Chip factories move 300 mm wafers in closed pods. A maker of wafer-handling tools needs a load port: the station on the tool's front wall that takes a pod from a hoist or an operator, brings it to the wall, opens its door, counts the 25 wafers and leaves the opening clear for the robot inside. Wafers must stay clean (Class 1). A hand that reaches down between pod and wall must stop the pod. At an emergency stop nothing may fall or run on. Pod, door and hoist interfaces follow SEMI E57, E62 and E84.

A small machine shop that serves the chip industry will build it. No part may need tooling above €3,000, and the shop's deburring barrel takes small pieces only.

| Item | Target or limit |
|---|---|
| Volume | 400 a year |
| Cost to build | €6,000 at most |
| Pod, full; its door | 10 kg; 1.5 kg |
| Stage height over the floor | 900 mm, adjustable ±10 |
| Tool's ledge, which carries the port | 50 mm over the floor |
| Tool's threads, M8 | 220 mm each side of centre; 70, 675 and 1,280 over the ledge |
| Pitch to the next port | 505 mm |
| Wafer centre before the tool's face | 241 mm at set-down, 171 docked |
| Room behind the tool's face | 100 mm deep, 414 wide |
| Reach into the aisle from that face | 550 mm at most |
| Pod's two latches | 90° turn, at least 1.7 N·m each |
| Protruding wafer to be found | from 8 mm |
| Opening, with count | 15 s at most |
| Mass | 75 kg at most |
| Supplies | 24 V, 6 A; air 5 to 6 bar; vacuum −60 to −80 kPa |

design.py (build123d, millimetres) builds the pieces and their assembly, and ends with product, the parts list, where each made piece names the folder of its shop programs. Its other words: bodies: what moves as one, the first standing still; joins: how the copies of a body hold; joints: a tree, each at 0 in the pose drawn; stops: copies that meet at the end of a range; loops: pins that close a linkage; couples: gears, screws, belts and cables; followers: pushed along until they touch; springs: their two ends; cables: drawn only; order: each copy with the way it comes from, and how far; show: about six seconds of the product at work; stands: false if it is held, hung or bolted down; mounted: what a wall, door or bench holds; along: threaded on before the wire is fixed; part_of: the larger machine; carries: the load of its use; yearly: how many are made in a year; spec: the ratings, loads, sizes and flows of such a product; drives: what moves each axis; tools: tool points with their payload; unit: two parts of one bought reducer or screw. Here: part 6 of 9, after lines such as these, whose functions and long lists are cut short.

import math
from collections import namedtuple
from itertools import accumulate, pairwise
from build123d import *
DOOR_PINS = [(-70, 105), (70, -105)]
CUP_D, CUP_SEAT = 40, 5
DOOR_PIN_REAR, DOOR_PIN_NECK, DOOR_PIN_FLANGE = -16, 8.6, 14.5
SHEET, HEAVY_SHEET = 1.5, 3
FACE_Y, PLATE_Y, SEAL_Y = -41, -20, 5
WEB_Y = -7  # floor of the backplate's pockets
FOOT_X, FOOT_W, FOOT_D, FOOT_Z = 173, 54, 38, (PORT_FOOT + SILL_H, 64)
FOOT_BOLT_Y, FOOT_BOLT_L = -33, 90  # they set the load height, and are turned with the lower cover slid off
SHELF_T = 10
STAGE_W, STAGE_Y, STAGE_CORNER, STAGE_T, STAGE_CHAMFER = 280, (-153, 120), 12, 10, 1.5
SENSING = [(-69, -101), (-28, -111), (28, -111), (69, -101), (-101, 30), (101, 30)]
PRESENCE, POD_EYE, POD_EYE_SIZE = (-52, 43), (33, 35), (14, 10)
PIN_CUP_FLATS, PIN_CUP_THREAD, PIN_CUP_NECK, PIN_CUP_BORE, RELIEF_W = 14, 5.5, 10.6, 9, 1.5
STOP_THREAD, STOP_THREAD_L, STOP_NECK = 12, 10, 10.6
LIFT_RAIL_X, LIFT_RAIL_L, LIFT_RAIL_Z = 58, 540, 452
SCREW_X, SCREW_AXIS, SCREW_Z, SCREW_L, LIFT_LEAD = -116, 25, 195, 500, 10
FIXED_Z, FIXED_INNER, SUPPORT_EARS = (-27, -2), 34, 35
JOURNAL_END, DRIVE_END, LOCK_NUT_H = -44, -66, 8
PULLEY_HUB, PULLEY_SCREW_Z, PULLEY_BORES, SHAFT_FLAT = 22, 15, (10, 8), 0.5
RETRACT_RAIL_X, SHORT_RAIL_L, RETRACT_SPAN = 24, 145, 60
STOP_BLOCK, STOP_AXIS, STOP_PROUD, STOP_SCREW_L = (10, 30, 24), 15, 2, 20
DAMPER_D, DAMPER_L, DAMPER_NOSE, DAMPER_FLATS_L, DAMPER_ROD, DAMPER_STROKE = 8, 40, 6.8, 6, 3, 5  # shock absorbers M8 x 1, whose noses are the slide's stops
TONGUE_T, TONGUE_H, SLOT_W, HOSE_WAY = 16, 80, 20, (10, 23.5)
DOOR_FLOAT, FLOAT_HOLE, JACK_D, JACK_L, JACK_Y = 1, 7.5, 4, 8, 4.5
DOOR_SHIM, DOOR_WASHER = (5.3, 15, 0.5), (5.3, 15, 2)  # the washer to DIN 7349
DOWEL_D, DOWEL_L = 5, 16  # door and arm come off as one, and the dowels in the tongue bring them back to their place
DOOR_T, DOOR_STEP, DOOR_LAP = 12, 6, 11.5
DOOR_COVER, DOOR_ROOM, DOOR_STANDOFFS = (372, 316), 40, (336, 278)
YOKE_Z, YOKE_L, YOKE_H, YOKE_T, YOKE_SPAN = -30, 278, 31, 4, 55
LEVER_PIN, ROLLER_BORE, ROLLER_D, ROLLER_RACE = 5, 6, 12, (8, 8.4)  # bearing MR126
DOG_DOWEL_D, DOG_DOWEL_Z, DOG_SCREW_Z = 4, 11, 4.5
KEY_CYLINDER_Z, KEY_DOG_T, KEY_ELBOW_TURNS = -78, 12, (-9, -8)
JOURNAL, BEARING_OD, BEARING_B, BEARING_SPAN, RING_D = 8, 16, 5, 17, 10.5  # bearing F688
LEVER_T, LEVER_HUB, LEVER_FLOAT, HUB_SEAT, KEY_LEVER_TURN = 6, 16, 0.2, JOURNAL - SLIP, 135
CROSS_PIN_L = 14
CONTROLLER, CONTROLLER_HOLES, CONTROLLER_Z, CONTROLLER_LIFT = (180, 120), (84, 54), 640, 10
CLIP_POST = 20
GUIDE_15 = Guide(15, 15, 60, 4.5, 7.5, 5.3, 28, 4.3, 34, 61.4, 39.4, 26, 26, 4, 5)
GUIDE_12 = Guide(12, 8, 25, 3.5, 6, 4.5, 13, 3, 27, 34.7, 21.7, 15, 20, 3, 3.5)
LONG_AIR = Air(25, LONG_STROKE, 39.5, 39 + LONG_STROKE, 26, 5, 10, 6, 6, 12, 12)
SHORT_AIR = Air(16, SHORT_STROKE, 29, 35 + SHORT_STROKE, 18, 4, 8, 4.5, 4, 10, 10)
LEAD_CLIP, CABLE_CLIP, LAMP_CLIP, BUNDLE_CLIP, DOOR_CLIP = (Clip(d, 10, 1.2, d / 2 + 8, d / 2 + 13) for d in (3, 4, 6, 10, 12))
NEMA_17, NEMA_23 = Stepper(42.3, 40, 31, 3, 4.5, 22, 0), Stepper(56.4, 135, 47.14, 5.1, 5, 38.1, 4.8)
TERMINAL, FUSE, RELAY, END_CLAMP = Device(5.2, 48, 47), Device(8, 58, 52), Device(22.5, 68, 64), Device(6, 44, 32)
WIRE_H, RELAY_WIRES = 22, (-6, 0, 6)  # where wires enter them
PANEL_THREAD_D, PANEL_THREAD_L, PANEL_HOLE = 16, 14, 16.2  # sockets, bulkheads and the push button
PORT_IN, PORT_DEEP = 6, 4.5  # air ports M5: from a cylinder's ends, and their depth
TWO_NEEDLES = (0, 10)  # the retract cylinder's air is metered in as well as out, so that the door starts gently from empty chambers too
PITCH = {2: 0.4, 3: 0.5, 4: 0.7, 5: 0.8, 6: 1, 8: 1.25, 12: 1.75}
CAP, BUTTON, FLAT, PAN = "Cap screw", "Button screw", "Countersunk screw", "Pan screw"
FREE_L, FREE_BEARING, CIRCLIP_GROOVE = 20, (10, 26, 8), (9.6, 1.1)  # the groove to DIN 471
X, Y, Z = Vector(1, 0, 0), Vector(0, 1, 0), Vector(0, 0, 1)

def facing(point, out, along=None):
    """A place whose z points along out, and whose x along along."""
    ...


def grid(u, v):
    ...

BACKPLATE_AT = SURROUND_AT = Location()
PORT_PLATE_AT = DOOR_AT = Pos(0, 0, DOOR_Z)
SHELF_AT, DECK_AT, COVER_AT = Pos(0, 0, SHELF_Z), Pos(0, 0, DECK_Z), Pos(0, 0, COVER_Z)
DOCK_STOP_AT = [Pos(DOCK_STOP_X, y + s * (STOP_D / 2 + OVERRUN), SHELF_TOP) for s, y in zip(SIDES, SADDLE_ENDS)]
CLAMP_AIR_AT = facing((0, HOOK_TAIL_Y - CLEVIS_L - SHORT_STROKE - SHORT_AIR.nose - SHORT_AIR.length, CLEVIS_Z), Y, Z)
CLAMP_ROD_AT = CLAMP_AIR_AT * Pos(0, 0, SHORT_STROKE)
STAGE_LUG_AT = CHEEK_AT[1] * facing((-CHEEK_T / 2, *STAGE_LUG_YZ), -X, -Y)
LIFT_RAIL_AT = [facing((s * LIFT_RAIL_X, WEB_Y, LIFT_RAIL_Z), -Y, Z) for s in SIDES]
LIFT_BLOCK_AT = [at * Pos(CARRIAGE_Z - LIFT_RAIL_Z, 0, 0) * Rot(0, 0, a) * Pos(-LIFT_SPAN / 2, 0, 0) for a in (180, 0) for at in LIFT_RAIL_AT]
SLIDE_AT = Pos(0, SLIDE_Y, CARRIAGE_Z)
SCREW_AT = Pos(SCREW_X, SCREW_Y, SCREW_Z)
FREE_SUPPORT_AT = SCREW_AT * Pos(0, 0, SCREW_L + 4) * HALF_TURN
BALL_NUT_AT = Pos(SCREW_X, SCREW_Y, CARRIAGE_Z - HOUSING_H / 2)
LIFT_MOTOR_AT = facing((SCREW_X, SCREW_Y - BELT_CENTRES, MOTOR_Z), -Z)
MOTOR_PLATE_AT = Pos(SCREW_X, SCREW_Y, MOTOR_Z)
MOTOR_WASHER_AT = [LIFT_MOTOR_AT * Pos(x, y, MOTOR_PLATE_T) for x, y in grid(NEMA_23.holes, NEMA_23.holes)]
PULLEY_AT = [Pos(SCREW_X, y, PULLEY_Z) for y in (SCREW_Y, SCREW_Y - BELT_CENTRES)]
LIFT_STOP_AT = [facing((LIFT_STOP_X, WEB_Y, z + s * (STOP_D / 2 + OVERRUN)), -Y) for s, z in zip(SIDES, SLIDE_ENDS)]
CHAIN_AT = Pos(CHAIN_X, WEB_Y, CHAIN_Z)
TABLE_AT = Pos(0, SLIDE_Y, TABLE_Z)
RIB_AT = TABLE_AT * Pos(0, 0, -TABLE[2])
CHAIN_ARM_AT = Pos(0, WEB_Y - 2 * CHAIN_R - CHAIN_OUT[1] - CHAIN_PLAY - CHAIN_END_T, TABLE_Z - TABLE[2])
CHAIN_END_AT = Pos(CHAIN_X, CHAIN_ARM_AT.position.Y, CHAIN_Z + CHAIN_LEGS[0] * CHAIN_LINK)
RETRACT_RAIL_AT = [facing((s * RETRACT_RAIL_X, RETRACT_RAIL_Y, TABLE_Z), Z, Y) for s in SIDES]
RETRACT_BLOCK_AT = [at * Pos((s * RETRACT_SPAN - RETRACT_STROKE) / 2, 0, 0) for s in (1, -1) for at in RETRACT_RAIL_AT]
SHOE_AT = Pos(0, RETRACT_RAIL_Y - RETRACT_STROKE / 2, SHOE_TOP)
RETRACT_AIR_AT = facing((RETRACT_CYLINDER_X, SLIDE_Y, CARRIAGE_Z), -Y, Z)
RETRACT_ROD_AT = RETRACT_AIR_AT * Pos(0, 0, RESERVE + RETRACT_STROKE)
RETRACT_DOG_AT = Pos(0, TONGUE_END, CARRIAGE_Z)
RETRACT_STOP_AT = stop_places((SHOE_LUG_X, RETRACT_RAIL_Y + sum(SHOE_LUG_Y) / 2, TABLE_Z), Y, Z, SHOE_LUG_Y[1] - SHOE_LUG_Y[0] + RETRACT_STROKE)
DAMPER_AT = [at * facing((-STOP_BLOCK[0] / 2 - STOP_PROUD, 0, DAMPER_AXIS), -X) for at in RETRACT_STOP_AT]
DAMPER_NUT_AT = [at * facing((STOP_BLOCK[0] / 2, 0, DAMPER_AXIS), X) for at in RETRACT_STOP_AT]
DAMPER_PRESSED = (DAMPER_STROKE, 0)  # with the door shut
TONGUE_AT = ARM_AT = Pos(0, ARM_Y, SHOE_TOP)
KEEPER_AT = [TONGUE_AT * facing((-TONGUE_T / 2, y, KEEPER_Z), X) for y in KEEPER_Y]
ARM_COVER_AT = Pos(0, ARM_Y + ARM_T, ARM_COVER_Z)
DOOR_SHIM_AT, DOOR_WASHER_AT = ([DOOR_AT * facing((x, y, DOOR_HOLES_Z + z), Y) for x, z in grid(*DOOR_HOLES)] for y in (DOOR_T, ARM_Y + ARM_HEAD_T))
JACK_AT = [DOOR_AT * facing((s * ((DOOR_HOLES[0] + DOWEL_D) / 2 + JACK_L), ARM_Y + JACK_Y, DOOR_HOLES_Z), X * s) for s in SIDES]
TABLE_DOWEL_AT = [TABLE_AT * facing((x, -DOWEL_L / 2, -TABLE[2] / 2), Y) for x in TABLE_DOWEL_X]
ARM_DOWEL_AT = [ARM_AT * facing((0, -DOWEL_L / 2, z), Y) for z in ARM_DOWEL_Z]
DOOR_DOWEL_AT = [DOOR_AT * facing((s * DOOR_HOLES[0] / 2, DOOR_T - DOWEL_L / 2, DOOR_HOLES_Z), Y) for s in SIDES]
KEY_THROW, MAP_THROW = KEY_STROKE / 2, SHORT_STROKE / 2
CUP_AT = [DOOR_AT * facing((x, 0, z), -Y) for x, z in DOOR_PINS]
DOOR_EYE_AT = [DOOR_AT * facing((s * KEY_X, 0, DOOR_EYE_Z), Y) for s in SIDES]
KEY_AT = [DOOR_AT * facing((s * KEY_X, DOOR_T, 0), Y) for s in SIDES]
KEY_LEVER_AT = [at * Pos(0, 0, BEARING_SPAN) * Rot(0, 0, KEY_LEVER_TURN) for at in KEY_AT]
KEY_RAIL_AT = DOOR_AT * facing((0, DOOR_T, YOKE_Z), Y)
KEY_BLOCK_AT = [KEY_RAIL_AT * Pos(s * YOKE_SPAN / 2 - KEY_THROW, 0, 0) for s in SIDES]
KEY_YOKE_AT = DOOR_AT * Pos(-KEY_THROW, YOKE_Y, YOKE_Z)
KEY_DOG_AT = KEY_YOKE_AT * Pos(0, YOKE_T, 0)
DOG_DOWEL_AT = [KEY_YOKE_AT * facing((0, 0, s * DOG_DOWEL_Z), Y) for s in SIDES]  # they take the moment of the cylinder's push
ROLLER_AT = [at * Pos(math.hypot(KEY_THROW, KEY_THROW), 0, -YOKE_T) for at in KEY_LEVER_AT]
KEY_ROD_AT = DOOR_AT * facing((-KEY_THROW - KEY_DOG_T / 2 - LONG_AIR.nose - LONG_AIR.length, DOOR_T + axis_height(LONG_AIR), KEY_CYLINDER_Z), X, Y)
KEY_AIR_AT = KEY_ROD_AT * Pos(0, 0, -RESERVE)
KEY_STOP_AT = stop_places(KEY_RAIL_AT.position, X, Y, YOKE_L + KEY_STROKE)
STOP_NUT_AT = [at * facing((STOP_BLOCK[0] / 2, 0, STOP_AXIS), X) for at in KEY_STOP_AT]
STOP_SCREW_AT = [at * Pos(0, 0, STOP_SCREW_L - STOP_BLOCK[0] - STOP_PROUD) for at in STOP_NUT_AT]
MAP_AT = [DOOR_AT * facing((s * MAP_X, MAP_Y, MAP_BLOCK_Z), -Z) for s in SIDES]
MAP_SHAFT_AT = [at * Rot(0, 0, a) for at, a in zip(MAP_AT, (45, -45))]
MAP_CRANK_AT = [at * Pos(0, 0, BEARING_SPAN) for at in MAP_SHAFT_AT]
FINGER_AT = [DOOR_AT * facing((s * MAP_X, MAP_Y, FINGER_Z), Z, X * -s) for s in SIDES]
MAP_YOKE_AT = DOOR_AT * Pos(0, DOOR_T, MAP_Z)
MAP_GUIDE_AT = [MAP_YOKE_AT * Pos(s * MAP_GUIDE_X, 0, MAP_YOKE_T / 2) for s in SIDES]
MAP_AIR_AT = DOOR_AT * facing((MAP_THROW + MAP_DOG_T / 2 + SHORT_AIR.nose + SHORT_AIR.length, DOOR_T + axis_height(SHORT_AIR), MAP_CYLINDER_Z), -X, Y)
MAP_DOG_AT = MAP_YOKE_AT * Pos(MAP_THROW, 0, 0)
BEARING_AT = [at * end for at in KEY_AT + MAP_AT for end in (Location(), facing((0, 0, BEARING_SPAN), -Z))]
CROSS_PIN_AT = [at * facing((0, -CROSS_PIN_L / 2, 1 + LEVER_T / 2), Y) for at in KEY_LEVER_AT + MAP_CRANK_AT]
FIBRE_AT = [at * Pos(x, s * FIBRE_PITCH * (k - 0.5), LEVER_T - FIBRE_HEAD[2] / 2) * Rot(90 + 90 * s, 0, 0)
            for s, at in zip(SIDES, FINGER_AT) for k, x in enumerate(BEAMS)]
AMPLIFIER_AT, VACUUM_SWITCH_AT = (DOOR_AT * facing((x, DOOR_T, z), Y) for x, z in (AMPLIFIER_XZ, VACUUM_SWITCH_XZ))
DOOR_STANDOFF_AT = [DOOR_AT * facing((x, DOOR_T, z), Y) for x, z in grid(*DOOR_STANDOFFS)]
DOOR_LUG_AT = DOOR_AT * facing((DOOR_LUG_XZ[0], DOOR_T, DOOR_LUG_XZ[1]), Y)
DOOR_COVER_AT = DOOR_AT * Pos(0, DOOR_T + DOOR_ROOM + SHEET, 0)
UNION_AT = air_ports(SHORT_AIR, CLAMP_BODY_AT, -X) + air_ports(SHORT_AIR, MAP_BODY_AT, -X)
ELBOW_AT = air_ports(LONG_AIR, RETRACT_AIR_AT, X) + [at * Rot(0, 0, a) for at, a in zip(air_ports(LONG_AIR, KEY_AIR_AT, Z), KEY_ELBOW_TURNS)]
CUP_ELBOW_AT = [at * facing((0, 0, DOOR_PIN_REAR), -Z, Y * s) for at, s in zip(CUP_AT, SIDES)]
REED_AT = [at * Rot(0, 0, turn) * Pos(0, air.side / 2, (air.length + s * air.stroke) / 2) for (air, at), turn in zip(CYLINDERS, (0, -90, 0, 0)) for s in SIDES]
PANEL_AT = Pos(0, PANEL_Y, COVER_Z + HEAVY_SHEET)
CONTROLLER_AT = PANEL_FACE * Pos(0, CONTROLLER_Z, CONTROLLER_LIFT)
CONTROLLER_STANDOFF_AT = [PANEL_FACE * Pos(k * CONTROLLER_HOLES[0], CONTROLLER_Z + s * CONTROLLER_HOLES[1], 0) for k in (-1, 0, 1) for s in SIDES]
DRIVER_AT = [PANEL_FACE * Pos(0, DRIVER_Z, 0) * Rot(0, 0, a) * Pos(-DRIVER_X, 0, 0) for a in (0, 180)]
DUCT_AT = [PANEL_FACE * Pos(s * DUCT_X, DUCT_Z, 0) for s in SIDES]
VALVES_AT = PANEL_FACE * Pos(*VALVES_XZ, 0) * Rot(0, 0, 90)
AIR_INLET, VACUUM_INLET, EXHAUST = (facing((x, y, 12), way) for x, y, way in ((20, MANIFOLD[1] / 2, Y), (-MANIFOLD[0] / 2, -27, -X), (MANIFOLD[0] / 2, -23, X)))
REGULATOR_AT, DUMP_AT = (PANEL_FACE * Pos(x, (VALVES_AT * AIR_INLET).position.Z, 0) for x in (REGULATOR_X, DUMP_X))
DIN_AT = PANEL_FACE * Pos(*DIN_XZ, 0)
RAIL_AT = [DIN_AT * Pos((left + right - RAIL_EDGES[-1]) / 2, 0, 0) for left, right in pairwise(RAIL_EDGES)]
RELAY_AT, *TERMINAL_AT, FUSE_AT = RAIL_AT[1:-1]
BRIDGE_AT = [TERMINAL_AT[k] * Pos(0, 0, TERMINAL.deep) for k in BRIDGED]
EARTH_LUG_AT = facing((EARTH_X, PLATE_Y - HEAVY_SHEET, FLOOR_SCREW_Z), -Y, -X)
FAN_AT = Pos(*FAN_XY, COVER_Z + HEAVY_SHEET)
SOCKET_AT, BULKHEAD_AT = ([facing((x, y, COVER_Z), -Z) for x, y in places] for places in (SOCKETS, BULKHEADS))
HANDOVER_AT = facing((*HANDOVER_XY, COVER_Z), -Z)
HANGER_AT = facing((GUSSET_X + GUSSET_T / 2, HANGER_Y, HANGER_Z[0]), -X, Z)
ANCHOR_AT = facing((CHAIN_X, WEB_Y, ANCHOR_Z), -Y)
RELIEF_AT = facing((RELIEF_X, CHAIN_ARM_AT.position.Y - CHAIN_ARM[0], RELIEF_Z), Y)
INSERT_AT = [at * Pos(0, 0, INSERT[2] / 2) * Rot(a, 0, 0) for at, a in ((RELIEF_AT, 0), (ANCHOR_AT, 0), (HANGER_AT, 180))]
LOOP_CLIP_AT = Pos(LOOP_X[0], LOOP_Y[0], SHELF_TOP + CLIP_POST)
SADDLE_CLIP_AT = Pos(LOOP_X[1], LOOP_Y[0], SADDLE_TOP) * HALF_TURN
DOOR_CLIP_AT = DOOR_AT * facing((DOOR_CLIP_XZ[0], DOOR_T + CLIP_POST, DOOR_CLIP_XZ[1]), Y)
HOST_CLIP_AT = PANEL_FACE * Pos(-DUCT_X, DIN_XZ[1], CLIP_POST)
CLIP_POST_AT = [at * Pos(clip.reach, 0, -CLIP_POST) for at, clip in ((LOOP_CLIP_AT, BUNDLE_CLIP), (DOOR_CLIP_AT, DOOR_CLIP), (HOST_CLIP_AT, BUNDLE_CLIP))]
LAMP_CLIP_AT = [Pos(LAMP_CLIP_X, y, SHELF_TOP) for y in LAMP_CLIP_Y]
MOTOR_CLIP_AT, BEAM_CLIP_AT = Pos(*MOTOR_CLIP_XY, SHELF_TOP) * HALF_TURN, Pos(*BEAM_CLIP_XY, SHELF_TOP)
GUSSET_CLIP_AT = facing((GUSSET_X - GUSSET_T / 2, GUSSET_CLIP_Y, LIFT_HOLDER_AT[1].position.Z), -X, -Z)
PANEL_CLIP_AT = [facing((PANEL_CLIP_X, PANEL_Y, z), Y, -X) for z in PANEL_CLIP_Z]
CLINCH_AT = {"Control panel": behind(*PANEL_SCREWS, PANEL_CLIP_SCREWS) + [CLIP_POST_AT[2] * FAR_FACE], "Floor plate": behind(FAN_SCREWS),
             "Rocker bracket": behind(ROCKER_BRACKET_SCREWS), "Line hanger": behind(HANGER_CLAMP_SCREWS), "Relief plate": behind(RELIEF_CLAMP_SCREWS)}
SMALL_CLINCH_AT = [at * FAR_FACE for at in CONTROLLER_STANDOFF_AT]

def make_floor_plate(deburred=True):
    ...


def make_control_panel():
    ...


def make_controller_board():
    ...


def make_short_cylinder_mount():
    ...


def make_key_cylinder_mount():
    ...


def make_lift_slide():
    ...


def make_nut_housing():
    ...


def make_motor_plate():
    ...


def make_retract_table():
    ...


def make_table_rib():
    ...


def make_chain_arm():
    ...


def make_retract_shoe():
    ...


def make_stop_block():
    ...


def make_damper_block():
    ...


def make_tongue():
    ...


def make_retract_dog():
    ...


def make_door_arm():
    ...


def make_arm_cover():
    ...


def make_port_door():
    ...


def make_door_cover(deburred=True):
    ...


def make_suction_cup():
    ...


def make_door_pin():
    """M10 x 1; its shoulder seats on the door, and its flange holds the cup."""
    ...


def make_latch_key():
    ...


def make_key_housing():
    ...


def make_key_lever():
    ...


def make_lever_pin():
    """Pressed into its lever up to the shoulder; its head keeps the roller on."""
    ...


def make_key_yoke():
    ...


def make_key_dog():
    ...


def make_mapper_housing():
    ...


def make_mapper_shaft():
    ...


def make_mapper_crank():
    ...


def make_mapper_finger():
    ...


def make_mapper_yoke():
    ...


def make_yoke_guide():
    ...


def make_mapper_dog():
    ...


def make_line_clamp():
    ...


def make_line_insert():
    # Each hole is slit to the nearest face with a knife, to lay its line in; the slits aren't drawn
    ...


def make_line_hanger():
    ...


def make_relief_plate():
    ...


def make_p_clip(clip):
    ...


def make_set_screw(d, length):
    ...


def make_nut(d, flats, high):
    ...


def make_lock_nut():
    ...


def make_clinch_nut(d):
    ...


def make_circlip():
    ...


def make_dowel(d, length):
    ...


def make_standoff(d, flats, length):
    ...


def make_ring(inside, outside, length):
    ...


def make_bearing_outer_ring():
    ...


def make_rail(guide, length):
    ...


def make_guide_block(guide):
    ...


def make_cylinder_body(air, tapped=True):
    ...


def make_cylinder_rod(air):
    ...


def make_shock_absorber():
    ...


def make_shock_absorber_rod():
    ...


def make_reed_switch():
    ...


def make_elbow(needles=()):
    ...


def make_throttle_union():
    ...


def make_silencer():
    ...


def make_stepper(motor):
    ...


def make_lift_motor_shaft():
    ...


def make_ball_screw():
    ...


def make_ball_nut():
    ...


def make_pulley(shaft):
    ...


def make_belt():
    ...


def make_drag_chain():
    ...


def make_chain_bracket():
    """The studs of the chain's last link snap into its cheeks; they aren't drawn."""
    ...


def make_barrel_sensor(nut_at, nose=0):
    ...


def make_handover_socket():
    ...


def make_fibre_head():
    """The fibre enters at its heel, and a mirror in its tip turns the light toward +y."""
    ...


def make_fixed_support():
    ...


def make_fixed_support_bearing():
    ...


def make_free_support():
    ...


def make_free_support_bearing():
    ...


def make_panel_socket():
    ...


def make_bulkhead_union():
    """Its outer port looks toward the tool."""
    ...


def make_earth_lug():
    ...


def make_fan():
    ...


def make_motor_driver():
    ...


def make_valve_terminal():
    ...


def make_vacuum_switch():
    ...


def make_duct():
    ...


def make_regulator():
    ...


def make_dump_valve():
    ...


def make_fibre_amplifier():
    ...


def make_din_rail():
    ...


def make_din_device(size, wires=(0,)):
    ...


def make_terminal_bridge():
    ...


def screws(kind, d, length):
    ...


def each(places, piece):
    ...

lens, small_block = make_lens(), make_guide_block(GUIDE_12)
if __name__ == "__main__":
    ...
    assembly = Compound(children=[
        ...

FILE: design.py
        *each([CLAMP_ROD_AT, MAP_AIR_AT], make_cylinder_rod(SHORT_AIR)),  # Short cylinder rod
        *each([CLAMP_AIR_AT, MAP_AIR_AT], make_short_cylinder_mount()),  # Short cylinder mount

        *each(LIFT_RAIL_AT, make_rail(GUIDE_15, LIFT_RAIL_L)),  # Lift rail
        *each(LIFT_BLOCK_AT, make_guide_block(GUIDE_15)),  # Lift block
        SLIDE_AT * make_lift_slide(),  # Lift slide-1
        SCREW_AT * make_ball_screw(),  # Ball screw-1
        BALL_NUT_AT * make_ball_nut(),  # Ball nut-1
        BALL_NUT_AT * make_nut_housing(),  # Nut housing-1
        SCREW_AT * make_fixed_support(),  # Fixed support-1
        SCREW_AT * make_fixed_support_bearing(),  # Fixed support bearing-1
        SCREW_AT * Pos(0, 0, -FIXED_INNER - LOCK_NUT_H) * make_nut(12, 19, LOCK_NUT_H),  # Bearing lock nut-1
        FREE_SUPPORT_AT * make_free_support(),  # Free support-1
        FREE_SUPPORT_AT * make_free_support_bearing(),  # Free support bearing-1
        SCREW_AT * Pos(0, 0, SCREW_L + FREE_BEARING[2]) * make_circlip(),  # Screw circlip-1
        MOTOR_PLATE_AT * make_motor_plate(),  # Motor plate-1
        LIFT_MOTOR_AT * make_stepper(NEMA_23),  # Lift motor-1
        LIFT_MOTOR_AT * make_lift_motor_shaft(),  # Lift motor shaft-1
        *each(MOTOR_WASHER_AT, make_ring(5.3, 10, 1)),  # Motor washer
        *each([at * Pos(0, 0, 1) for at in MOTOR_WASHER_AT], make_lock_nut()),  # Motor nut
        PULLEY_AT[0] * make_pulley(PULLEY_BORES[0]),  # Screw pulley-1
        PULLEY_AT[1] * make_pulley(PULLEY_BORES[1]),  # Motor pulley-1
        *each([at * facing((d / 2 - SHAFT_FLAT + 6, 0, PULLEY_SCREW_Z), X) for at, d in zip(PULLEY_AT, PULLEY_BORES)], make_set_screw(4, 6)),  # Pulley set screw
        PULLEY_AT[0] * make_belt(),  # Lift belt-1
        CHAIN_AT * make_drag_chain(),  # Drag chain-1
        CHAIN_END_AT * make_chain_bracket(),  # Chain bracket-1
        CHAIN_ARM_AT * make_chain_arm(),  # Chain arm-1
        TABLE_AT * make_retract_table(),  # Retract table-1
        RIB_AT * make_table_rib(),  # Table rib-1
        *each([*RETRACT_RAIL_AT, KEY_RAIL_AT], make_rail(GUIDE_12, SHORT_RAIL_L)),  # Short rail
        *each(RETRACT_BLOCK_AT + KEY_BLOCK_AT, small_block),  # Short rail block
        SHOE_AT * make_retract_shoe(),  # Retract shoe-1
        TONGUE_AT * make_tongue(),  # Tongue-1
        *each(KEEPER_AT, make_dowel(3, TONGUE_T)),  # Keeper pin
        RETRACT_DOG_AT * make_retract_dog(),  # Retract dog-1
        RETRACT_AIR_AT * make_cylinder_body(LONG_AIR, tapped=False),  # Retract cylinder-1
        RETRACT_ROD_AT * make_cylinder_rod(LONG_AIR),  # Retract cylinder rod-1
        *each(RETRACT_STOP_AT, make_damper_block()),  # Damper block
        *each(DAMPER_AT, make_shock_absorber()),  # Shock absorber
        *each([at * Pos(0, 0, -pressed) for at, pressed in zip(DAMPER_AT, DAMPER_PRESSED)], make_shock_absorber_rod()),  # Shock absorber rod
        *each(DAMPER_NUT_AT, make_nut(DAMPER_D, 13, 4)),  # Damper nut
        *each(KEY_STOP_AT, make_stop_block()),  # Stop block
        *each(STOP_SCREW_AT, make_set_screw(5, STOP_SCREW_L)),  # Stop screw
        *each(STOP_NUT_AT, make_nut(5, 8, 4.7)),  # Stop nut
        ARM_AT * make_door_arm(),  # Door arm-1
        ARM_COVER_AT * make_arm_cover(),  # Arm cover-1
        *each(DOOR_SHIM_AT, make_ring(*DOOR_SHIM)),  # Door shim
        *each(DOOR_WASHER_AT, make_ring(*DOOR_WASHER)),  # Door washer
        *each(JACK_AT, make_set_screw(JACK_D, JACK_L)),  # Jack screw
        *each(TABLE_DOWEL_AT + ARM_DOWEL_AT + DOOR_DOWEL_AT, make_dowel(DOWEL_D, DOWEL_L)),  # Locating dowel

        DOOR_AT * make_port_door(),  # Port door-1
        DOOR_COVER_AT * make_door_cover(),  # Door cover-1
        *each(DOOR_STANDOFF_AT, make_standoff(4, 7, DOOR_ROOM)),  # Door standoff
        *each(CUP_AT, make_suction_cup()),  # Suction cup
        *each(CUP_AT, make_door_pin()),  # Door pin
        *each(DOOR_EYE_AT, make_barrel_sensor(DOOR_T)),  # Door sensor
        *each(KEY_AT, make_latch_key()),  # Latch key
        *each(KEY_AT, make_key_housing()),  # Key housing
        *each(KEY_LEVER_AT, make_key_lever()),  # Key lever
        *each(ROLLER_AT, make_lever_pin()),  # Lever pin
        *each(ROLLER_AT, make_ring(ROLLER_BORE, ROLLER_RACE[0], YOKE_T)),  # Roller inner ring
        *each(ROLLER_AT, make_ring(ROLLER_RACE[1], ROLLER_D, YOKE_T)),  # Roller outer ring
        *each(CROSS_PIN_AT, make_dowel(3, CROSS_PIN_L)),  # Cross pin
        *each(BEARING_AT, make_ring(JOURNAL, 10.6, BEARING_B)),  # Bearing inner ring
        *each(BEARING_AT, make_bearing_outer_ring()),  # Bearing outer ring
        KEY_YOKE_AT * make_key_yoke(),  # Key yoke-1
        KEY_DOG_AT * make_key_dog(),  # Key dog-1
        *each(DOG_DOWEL_AT, make_dowel(DOG_DOWEL_D, YOKE_T + KEY_DOG_T)),  # Dog dowel
        KEY_AIR_AT * make_cylinder_body(LONG_AIR),  # Key cylinder-1
        KEY_ROD_AT * make_cylinder_rod(LONG_AIR),  # Key cylinder rod-1
        KEY_AIR_AT * make_key_cylinder_mount(),  # Key cylinder mount-1
        *each(MAP_AT, make_mapper_housing()),  # Mapper housing
        *each(MAP_SHAFT_AT, make_mapper_shaft()),  # Mapper shaft
        *each(MAP_CRANK_AT, make_mapper_crank()),  # Mapper crank
        *each([at * Pos(math.hypot(MAP_THROW, MAP_THROW), 0, 1) for at in MAP_CRANK_AT], make_dowel(4, 12)),  # Crank pin
        *each(FINGER_AT, make_mapper_finger()),  # Mapper finger
        *each([at * facing((-LEVER_HUB / 2, 0, LEVER_T / 2), -X) for at in FINGER_AT], make_set_screw(3, 4)),  # Finger set screw
        *each(FIBRE_AT, make_fibre_head()),  # Fibre head
        MAP_YOKE_AT * make_mapper_yoke(),  # Mapper yoke-1
        *each(MAP_GUIDE_AT, make_yoke_guide()),  # Yoke guide
        MAP_DOG_AT * make_mapper_dog(),  # Mapper dog-1
        AMPLIFIER_AT * make_fibre_amplifier(),  # Fibre amplifier-1
        *each(ELBOW_AT[:2], make_elbow(TWO_NEEDLES)),  # Two-way throttle
        *each(ELBOW_AT[2:], make_elbow()),  # Throttle elbow
        *each(UNION_AT, make_throttle_union()),  # Throttle union
        *each(CUP_ELBOW_AT, make_elbow()),  # Vacuum elbow
        *each(REED_AT, make_reed_switch()),  # Reed switch
        *each([at * facing((0, -0.4, 5), Y) for at in REED_AT], make_set_screw(3, 4)),  # Reed set screw
        VACUUM_SWITCH_AT * make_vacuum_switch(),  # Vacuum switch-1

        COVER_AT * make_floor_plate(),  # Floor plate-1
        PANEL_AT * make_control_panel(),  # Control panel-1
        CONTROLLER_AT * make_controller_board(),  # Controller board-1
        *each(CONTROLLER_STANDOFF_AT, make_standoff(3, 5.5, CONTROLLER_LIFT)),  # Controller standoff
        *each(DRIVER_AT, make_motor_driver()),  # Motor driver
        VALVES_AT * make_valve_terminal(),  # Valve terminal-1
        VALVES_AT * EXHAUST * make_silencer(),  # Silencer-1
        *each(DUCT_AT, make_duct()),  # Wiring duct
        REGULATOR_AT * make_regulator(),  # Filter regulator-1
        DUMP_AT * make_dump_valve(),  # Dump valve-1
        DIN_AT * make_din_rail(),  # DIN rail-1
        *each(TERMINAL_AT[:-2], make_din_device(TERMINAL)),  # Terminal
        *each(TERMINAL_AT[-2:], make_din_device(TERMINAL)),  # Earth terminal
        *each(BRIDGE_AT, make_terminal_bridge()),  # Terminal bridge
        FUSE_AT * make_din_device(FUSE),  # Fuse terminal-1
        RELAY_AT * make_din_device(RELAY, RELAY_WIRES),  # Safety relay-1
        *each([RAIL_AT[0], RAIL_AT[-1]], make_din_device(END_CLAMP, ())),  # End clamp
        *each([EARTH_LUG_AT, STAGE_LUG_AT, DOOR_LUG_AT], make_earth_lug()),  # Earth lug
        FAN_AT * make_fan(),  # Exhaust fan-1
        SOCKET_AT[0] * make_panel_socket(),  # Power inlet-1
        *each(SOCKET_AT[1:], make_panel_socket()),  # Signal socket
        HANDOVER_AT * make_handover_socket(),  # Handover socket-1
        *each(BULKHEAD_AT, make_bulkhead_union()),  # Bulkhead union
        *each([at * Pos(0, 0, -HEAVY_SHEET - 4) for at in SOCKET_AT + BULKHEAD_AT], make_nut(PANEL_THREAD_D, 19, 4)),  # Panel nut

        HANGER_AT * make_line_hanger(),  # Line hanger-1
        RELIEF_AT * make_relief_plate(),  # Relief plate-1
        *each([RELIEF_AT, ANCHOR_AT, HANGER_AT], make_line_clamp()),  # Line clamp
        *each(INSERT_AT, make_line_insert()),  # Line insert
        *each([SADDLE_CLIP_AT, LOOP_CLIP_AT, HOST_CLIP_AT], make_p_clip(BUNDLE_CLIP)),  # Bundle clip
        DOOR_CLIP_AT * make_p_clip(DOOR_CLIP),  # Door clip-1
        *each(LAMP_CLIP_AT, make_p_clip(LAMP_CLIP)),  # Multicore clip
        MOTOR_CLIP_AT * make_p_clip(CABLE_CLIP),  # Cable clip-1
        *each([BEAM_CLIP_AT, GUSSET_CLIP_AT, *PANEL_CLIP_AT], make_p_clip(LEAD_CLIP)),  # Lead clip
        *each(CLIP_POST_AT, make_standoff(4, 7, CLIP_POST)),  # Clip standoff

        *each([at for places in CLINCH_AT.values() for at in places], make_clinch_nut(4)),  # Clinch nut M4

        *each(SMALL_CLINCH_AT, make_clinch_nut(3)),  # Clinch nut M3
        *screws(BUTTON, 3, 6),  # Button screw M3x6
        *screws(BUTTON, 3, 8),  # Button screw M3x8
        *screws(BUTTON, 3, 25),  # Button screw M3x25
        *screws(BUTTON, 4, 8),  # Button screw M4x8
        *screws(BUTTON, 4, 20),  # Button screw M4x20
        *screws(CAP, 3, 6),  # Cap screw M3x6
        *screws(CAP, 3, 8),  # Cap screw M3x8
        *screws(CAP, 3, 10),  # Cap screw M3x10
        *screws(CAP, 3, 12),  # Cap screw M3x12
        *screws(CAP, 3, 25),  # Cap screw M3x25
        *screws(CAP, 4, 12),  # Cap screw M4x12
        *screws(CAP, 4, 16),  # Cap screw M4x16
        *screws(CAP, 4, 20),  # Cap screw M4x20
        *screws(CAP, 4, 30),  # Cap screw M4x30
        *screws(CAP, 4, 100),  # Cap screw M4x100
        *screws(CAP, 5, 16),  # Cap screw M5x16
        *screws(CAP, 5, 20),  # Cap screw M5x20
        *screws(CAP, 5, 25),  # Cap screw M5x25
        *screws(CAP, 5, 35),  # Cap screw M5x35
        *screws(CAP, 6, 12),  # Cap screw M6x12
        *screws(CAP, 6, 20),  # Cap screw M6x20
        *screws(CAP, 6, 30),  # Cap screw M6x30
        *screws(CAP, 6, 45),  # Cap screw M6x45
        *screws(FLAT, 3, 12),  # Countersunk screw M3x12
        *screws(FLAT, 4, 12),  # Countersunk screw M4x12
        *screws(FLAT, 4, 16),  # Countersunk screw M4x16
        *screws(FLAT, 4, 20),  # Countersunk screw M4x20
        *screws(FLAT, 5, 16),  # Countersunk screw M5x16
        *screws(FLAT, 5, 20),  # Countersunk screw M5x20
        *screws(PAN, 2, 6),  # Pan screw M2x6
    ])


# ---- The product
def named(piece, *numbers):
    return [f"{piece}-{k}" for k in numbers]


def first(count, piece):
    return named(piece, *range(1, count + 1))


def one(*pieces):
    return [f"{piece}-1" for piece in pieces]


def fixings(*patterns):
    return [name for pattern in patterns for name in pattern.names]


def point(at, x=0, y=0, z=0):
    return [round(v, 2) for v in (at * Pos(x, y, z)).position]


def heading(at, way=Z):
    return [round(v, 4) + 0 for v in (at * Pos(way)).position - at.position]


def thread(d, start, end, male=False, pitch=None):
    return {"male": male, "d": d, "pitch": pitch or PITCH[d], "from": list(start), "to": list(end)}


def axial(d, z0, z1, male=False, pitch=None, at=((0, 0),)):
    return [thread(d, (x, y, z0), (x, y, z1), male, pitch) for x, y in at]


def stop_threads(at, posts, depth):
    return [thread(STOP_THREAD, point(at.inverse() * post), point(at.inverse() * post, z=-depth), pitch=1) for post in posts]


def made(material, finish, *pieces, **more):
    return {piece: {"folder": piece.lower().replace(" ", "_"), "material": material, "finish": finish, **more} for piece in pieces}


def bought(name, material, finish, grams, threads=()):
    return {"bought": name, "material": material, "finish": finish, "grams": grams, **({"threads": list(threads)} if threads else {})}


def guide_pieces(rail, carriage, guide, name, rail_grams, block_grams):
    holes = axial(guide.thread, guide.top, guide.top - guide.deep, at=grid(guide.along, guide.across))
    return {rail: bought(name, "bearing steel", "ground steel", rail_grams), carriage: bought(name, "bearing steel", "ground steel", block_grams, holes)}


def cylinder_pieces(piece, air, body_grams, rod_grams, tapped=True):
    name = f"compact air cylinder {air.piston} x {air.stroke}, cushioned, inside thread M{air.rod_thread}" + ("" if tapped else ", through-hole mounting")
    tip, holes = air.length + air.nose, grid(air.holes, air.holes) if tapped else []
    ports = [thread(5, (0, -air.side / 2, z), (0, PORT_DEEP - air.side / 2, z)) for z in (PORT_IN, air.length - PORT_IN)]
    return {piece: bought(name, "aluminium", "aluminium", body_grams, axial(air.thread, 0, 2 * air.thread, at=holes) + ports),
            f"{piece} rod": bought(name, "stainless steel", "stainless steel", rod_grams, axial(air.rod_thread, tip, tip - air.deep))}


def thrust(air, bar):
    push = math.pi / 4 * air.piston ** 2 * bar / 10
    return {"rated": int(push * (1 - (air.rod / air.piston) ** 2)), "peak": int(push)}


def standoff_piece(d, length, grams):
    return bought(f"hexagon standoff M{d} x {length}, male-female, nickel-plated brass", "brass", "nickel",
                  grams, axial(d, 0, -6, True) + axial(d, length, length - 2 * d - 1))


WHITE, GREY, DOOR_GREY = "#e4e4e7 paint", "#94999d paint", "#a6abae anodised"
DOCK_UNIT = "lead screw stepper motor 17 x 40, Tr8 x 2, 150 long, rear shaft 6, 24 V 1.7 A"
LIFT_UNIT = "NEMA 23 stepper motor 1.9 N m with encoder and spring brake, 24 V 3 A"
SCREW_UNIT = "ball screw and nut 16 x 10, thread 500 long, long drive end, 10.8 kN"
FIXED_UNIT, FREE_UNIT = "bearing block with a preloaded pair of angular-contact bearings 7001, bore 12", "free screw support BF12, block 60 x 43, axis 25 high"
DAMPER_UNIT = f"miniature shock absorber M{DAMPER_D} x 1 with fixed stop, stroke {DAMPER_STROKE}, 0.05 to 1 m/s, 1 N m"
BUTTON_UNIT, ROCKER_UNIT = "panel push button 16 mm, momentary, flush, 3 A", "rectangular rocker switch 31 x 25, cut-out 28.5 x 22, 2-pole, 16 A"
LENSES = {"Blue lens": ("#3b5fc0", 3), "Green lens": ("#2f8a32", 1), "Amber lens": ("#b08a24", 2), "White lens": ("#c4c7c6", 1), "Red lens": ("#96241a", 1)}
PANEL_THREAD = axial(PANEL_THREAD_D, 0, -PANEL_THREAD_L, True, 1.5)

pieces = {
    # These three are of precision plate, stress-relieved and sold with both faces milled
    **made("aluminium 6061-T6", "aluminium", "Backplate", threads=stop_threads(BACKPLATE_AT, LIFT_STOP_AT, SEAL_Y - WEB_Y)),
    **made("aluminium 6061-T6", "aluminium", "Shelf plate", threads=stop_threads(SHELF_AT, DOCK_STOP_AT, SHELF_T)),
    **made("aluminium 6061-T6", "aluminium", "Lift slide"),
    **made("aluminium 6061-T6", "#909196 anodised", "Port plate"),
    **made("aluminium 5052-H32", DOOR_GREY, "Recess liner"),
    **made("aluminium 6061-T6", DOOR_GREY, "Port door", threads=[thread(10, (x, CUP_SEAT, z), (x, DOOR_T, z), pitch=1) for x, z in DOOR_PINS]),
    **made("aluminium 6061-T6", "aluminium", "Stage plate", threads=axial(12, -STAGE_T, PIN_CUP_THREAD - STAGE_T, pitch=1, at=(*SENSING, PRESENCE))),
    **made("aluminium 6061-T6", "aluminium", "Left bar", "Right bar", "Cleat", "Sill", "Guard bar", "Gusset", "Shelf post", "Deck pillar", "Dock saddle",
           "Stage cheek", "Nut block", "Dock bracket", "Sensor holder", "Clamp post", "Short cylinder mount", "Key cylinder mount",
           "Nut housing", "Motor plate", "Chain arm", "Retract table", "Table rib", "Retract shoe", "Tongue", "Retract dog", "Stop block", "Door arm",
           "Key housing", "Key dog", "Mapper housing", "Mapper finger", "Yoke guide", "Mapper dog", "Damper block", "Line clamp"),
    **made("aluminium 5052-H32", WHITE, "Surround", "Lower cover", "Cover tab", "Cover fork"),
    **made("aluminium 5052-H32", GREY, "Front shelf cover", "Left shelf cover", "Right shelf cover"),
    **made("aluminium 5052-H32", GREY, "Shelf tab", folder="cover_tab"),
    **made("aluminium 5052-H32", "aluminium", "Stage skirt", "Rear guard", "Door cover", "Arm cover",
           "Floor plate", "Control panel", "Rocker bracket", "Line hanger", "Relief plate"),
    **made("stainless steel 303", "stainless steel", "Foot bracket", threads=axial(12, 0, FOOT_Z[1] - FOOT_Z[0], at=[(0, FOOT_BOLT_Y - PLATE_Y)])),
    **made("stainless steel 440C", "dark grey steel", "Kinematic pin"),
    **made("stainless steel 303", "stainless steel", "Cover stud", "Clevis", "Key lever", "Lever pin", "Mapper crank", "Mapper shaft"),
    **made("stainless steel 303", "stainless steel", "Door pin", threads=axial(10, DOOR_PIN_REAR, -CUP_SEAT - RELIEF_W, True, 1)),
    **made("stainless steel 303", "stainless steel", "Pin cup", threads=axial(12, RELIEF_W - STAGE_T, PIN_CUP_THREAD - STAGE_T, True, 1)),
    **made("stainless steel 303", "stainless steel", "Stop post", threads=axial(STOP_THREAD, -STOP_THREAD_L, -RELIEF_W, True, 1)),
    **made("stainless steel 17-4PH", "stainless steel", "Latch key"),
    **made("stainless steel 304", "stainless steel", "Clamp hook", "Key yoke", "Pin spring"),
    **made("acetal (POM)", "white plastic", "Sensing pin", "Presence pin", "Mapper yoke"),
    **made("aluminium 6061-T6", WHITE, "Lamp housing"),
    **made("rubber FKM", "black rubber", "Suction cup"),
    **made("rubber EPDM", "black rubber", "Line insert"),
    **made("rubber PU", "#b5762c rubber", "Stop sleeve"),
    **made("foam", "light grey rubber", "Side seal", "End seal"),
    **made("FR4", "green plastic", "Lamp board", "Stage board", "Controller board"),
    **{piece: {"folder": "lens", "material": "PET", "finish": f"{colour} plastic"} for piece, (colour, _) in LENSES.items()},
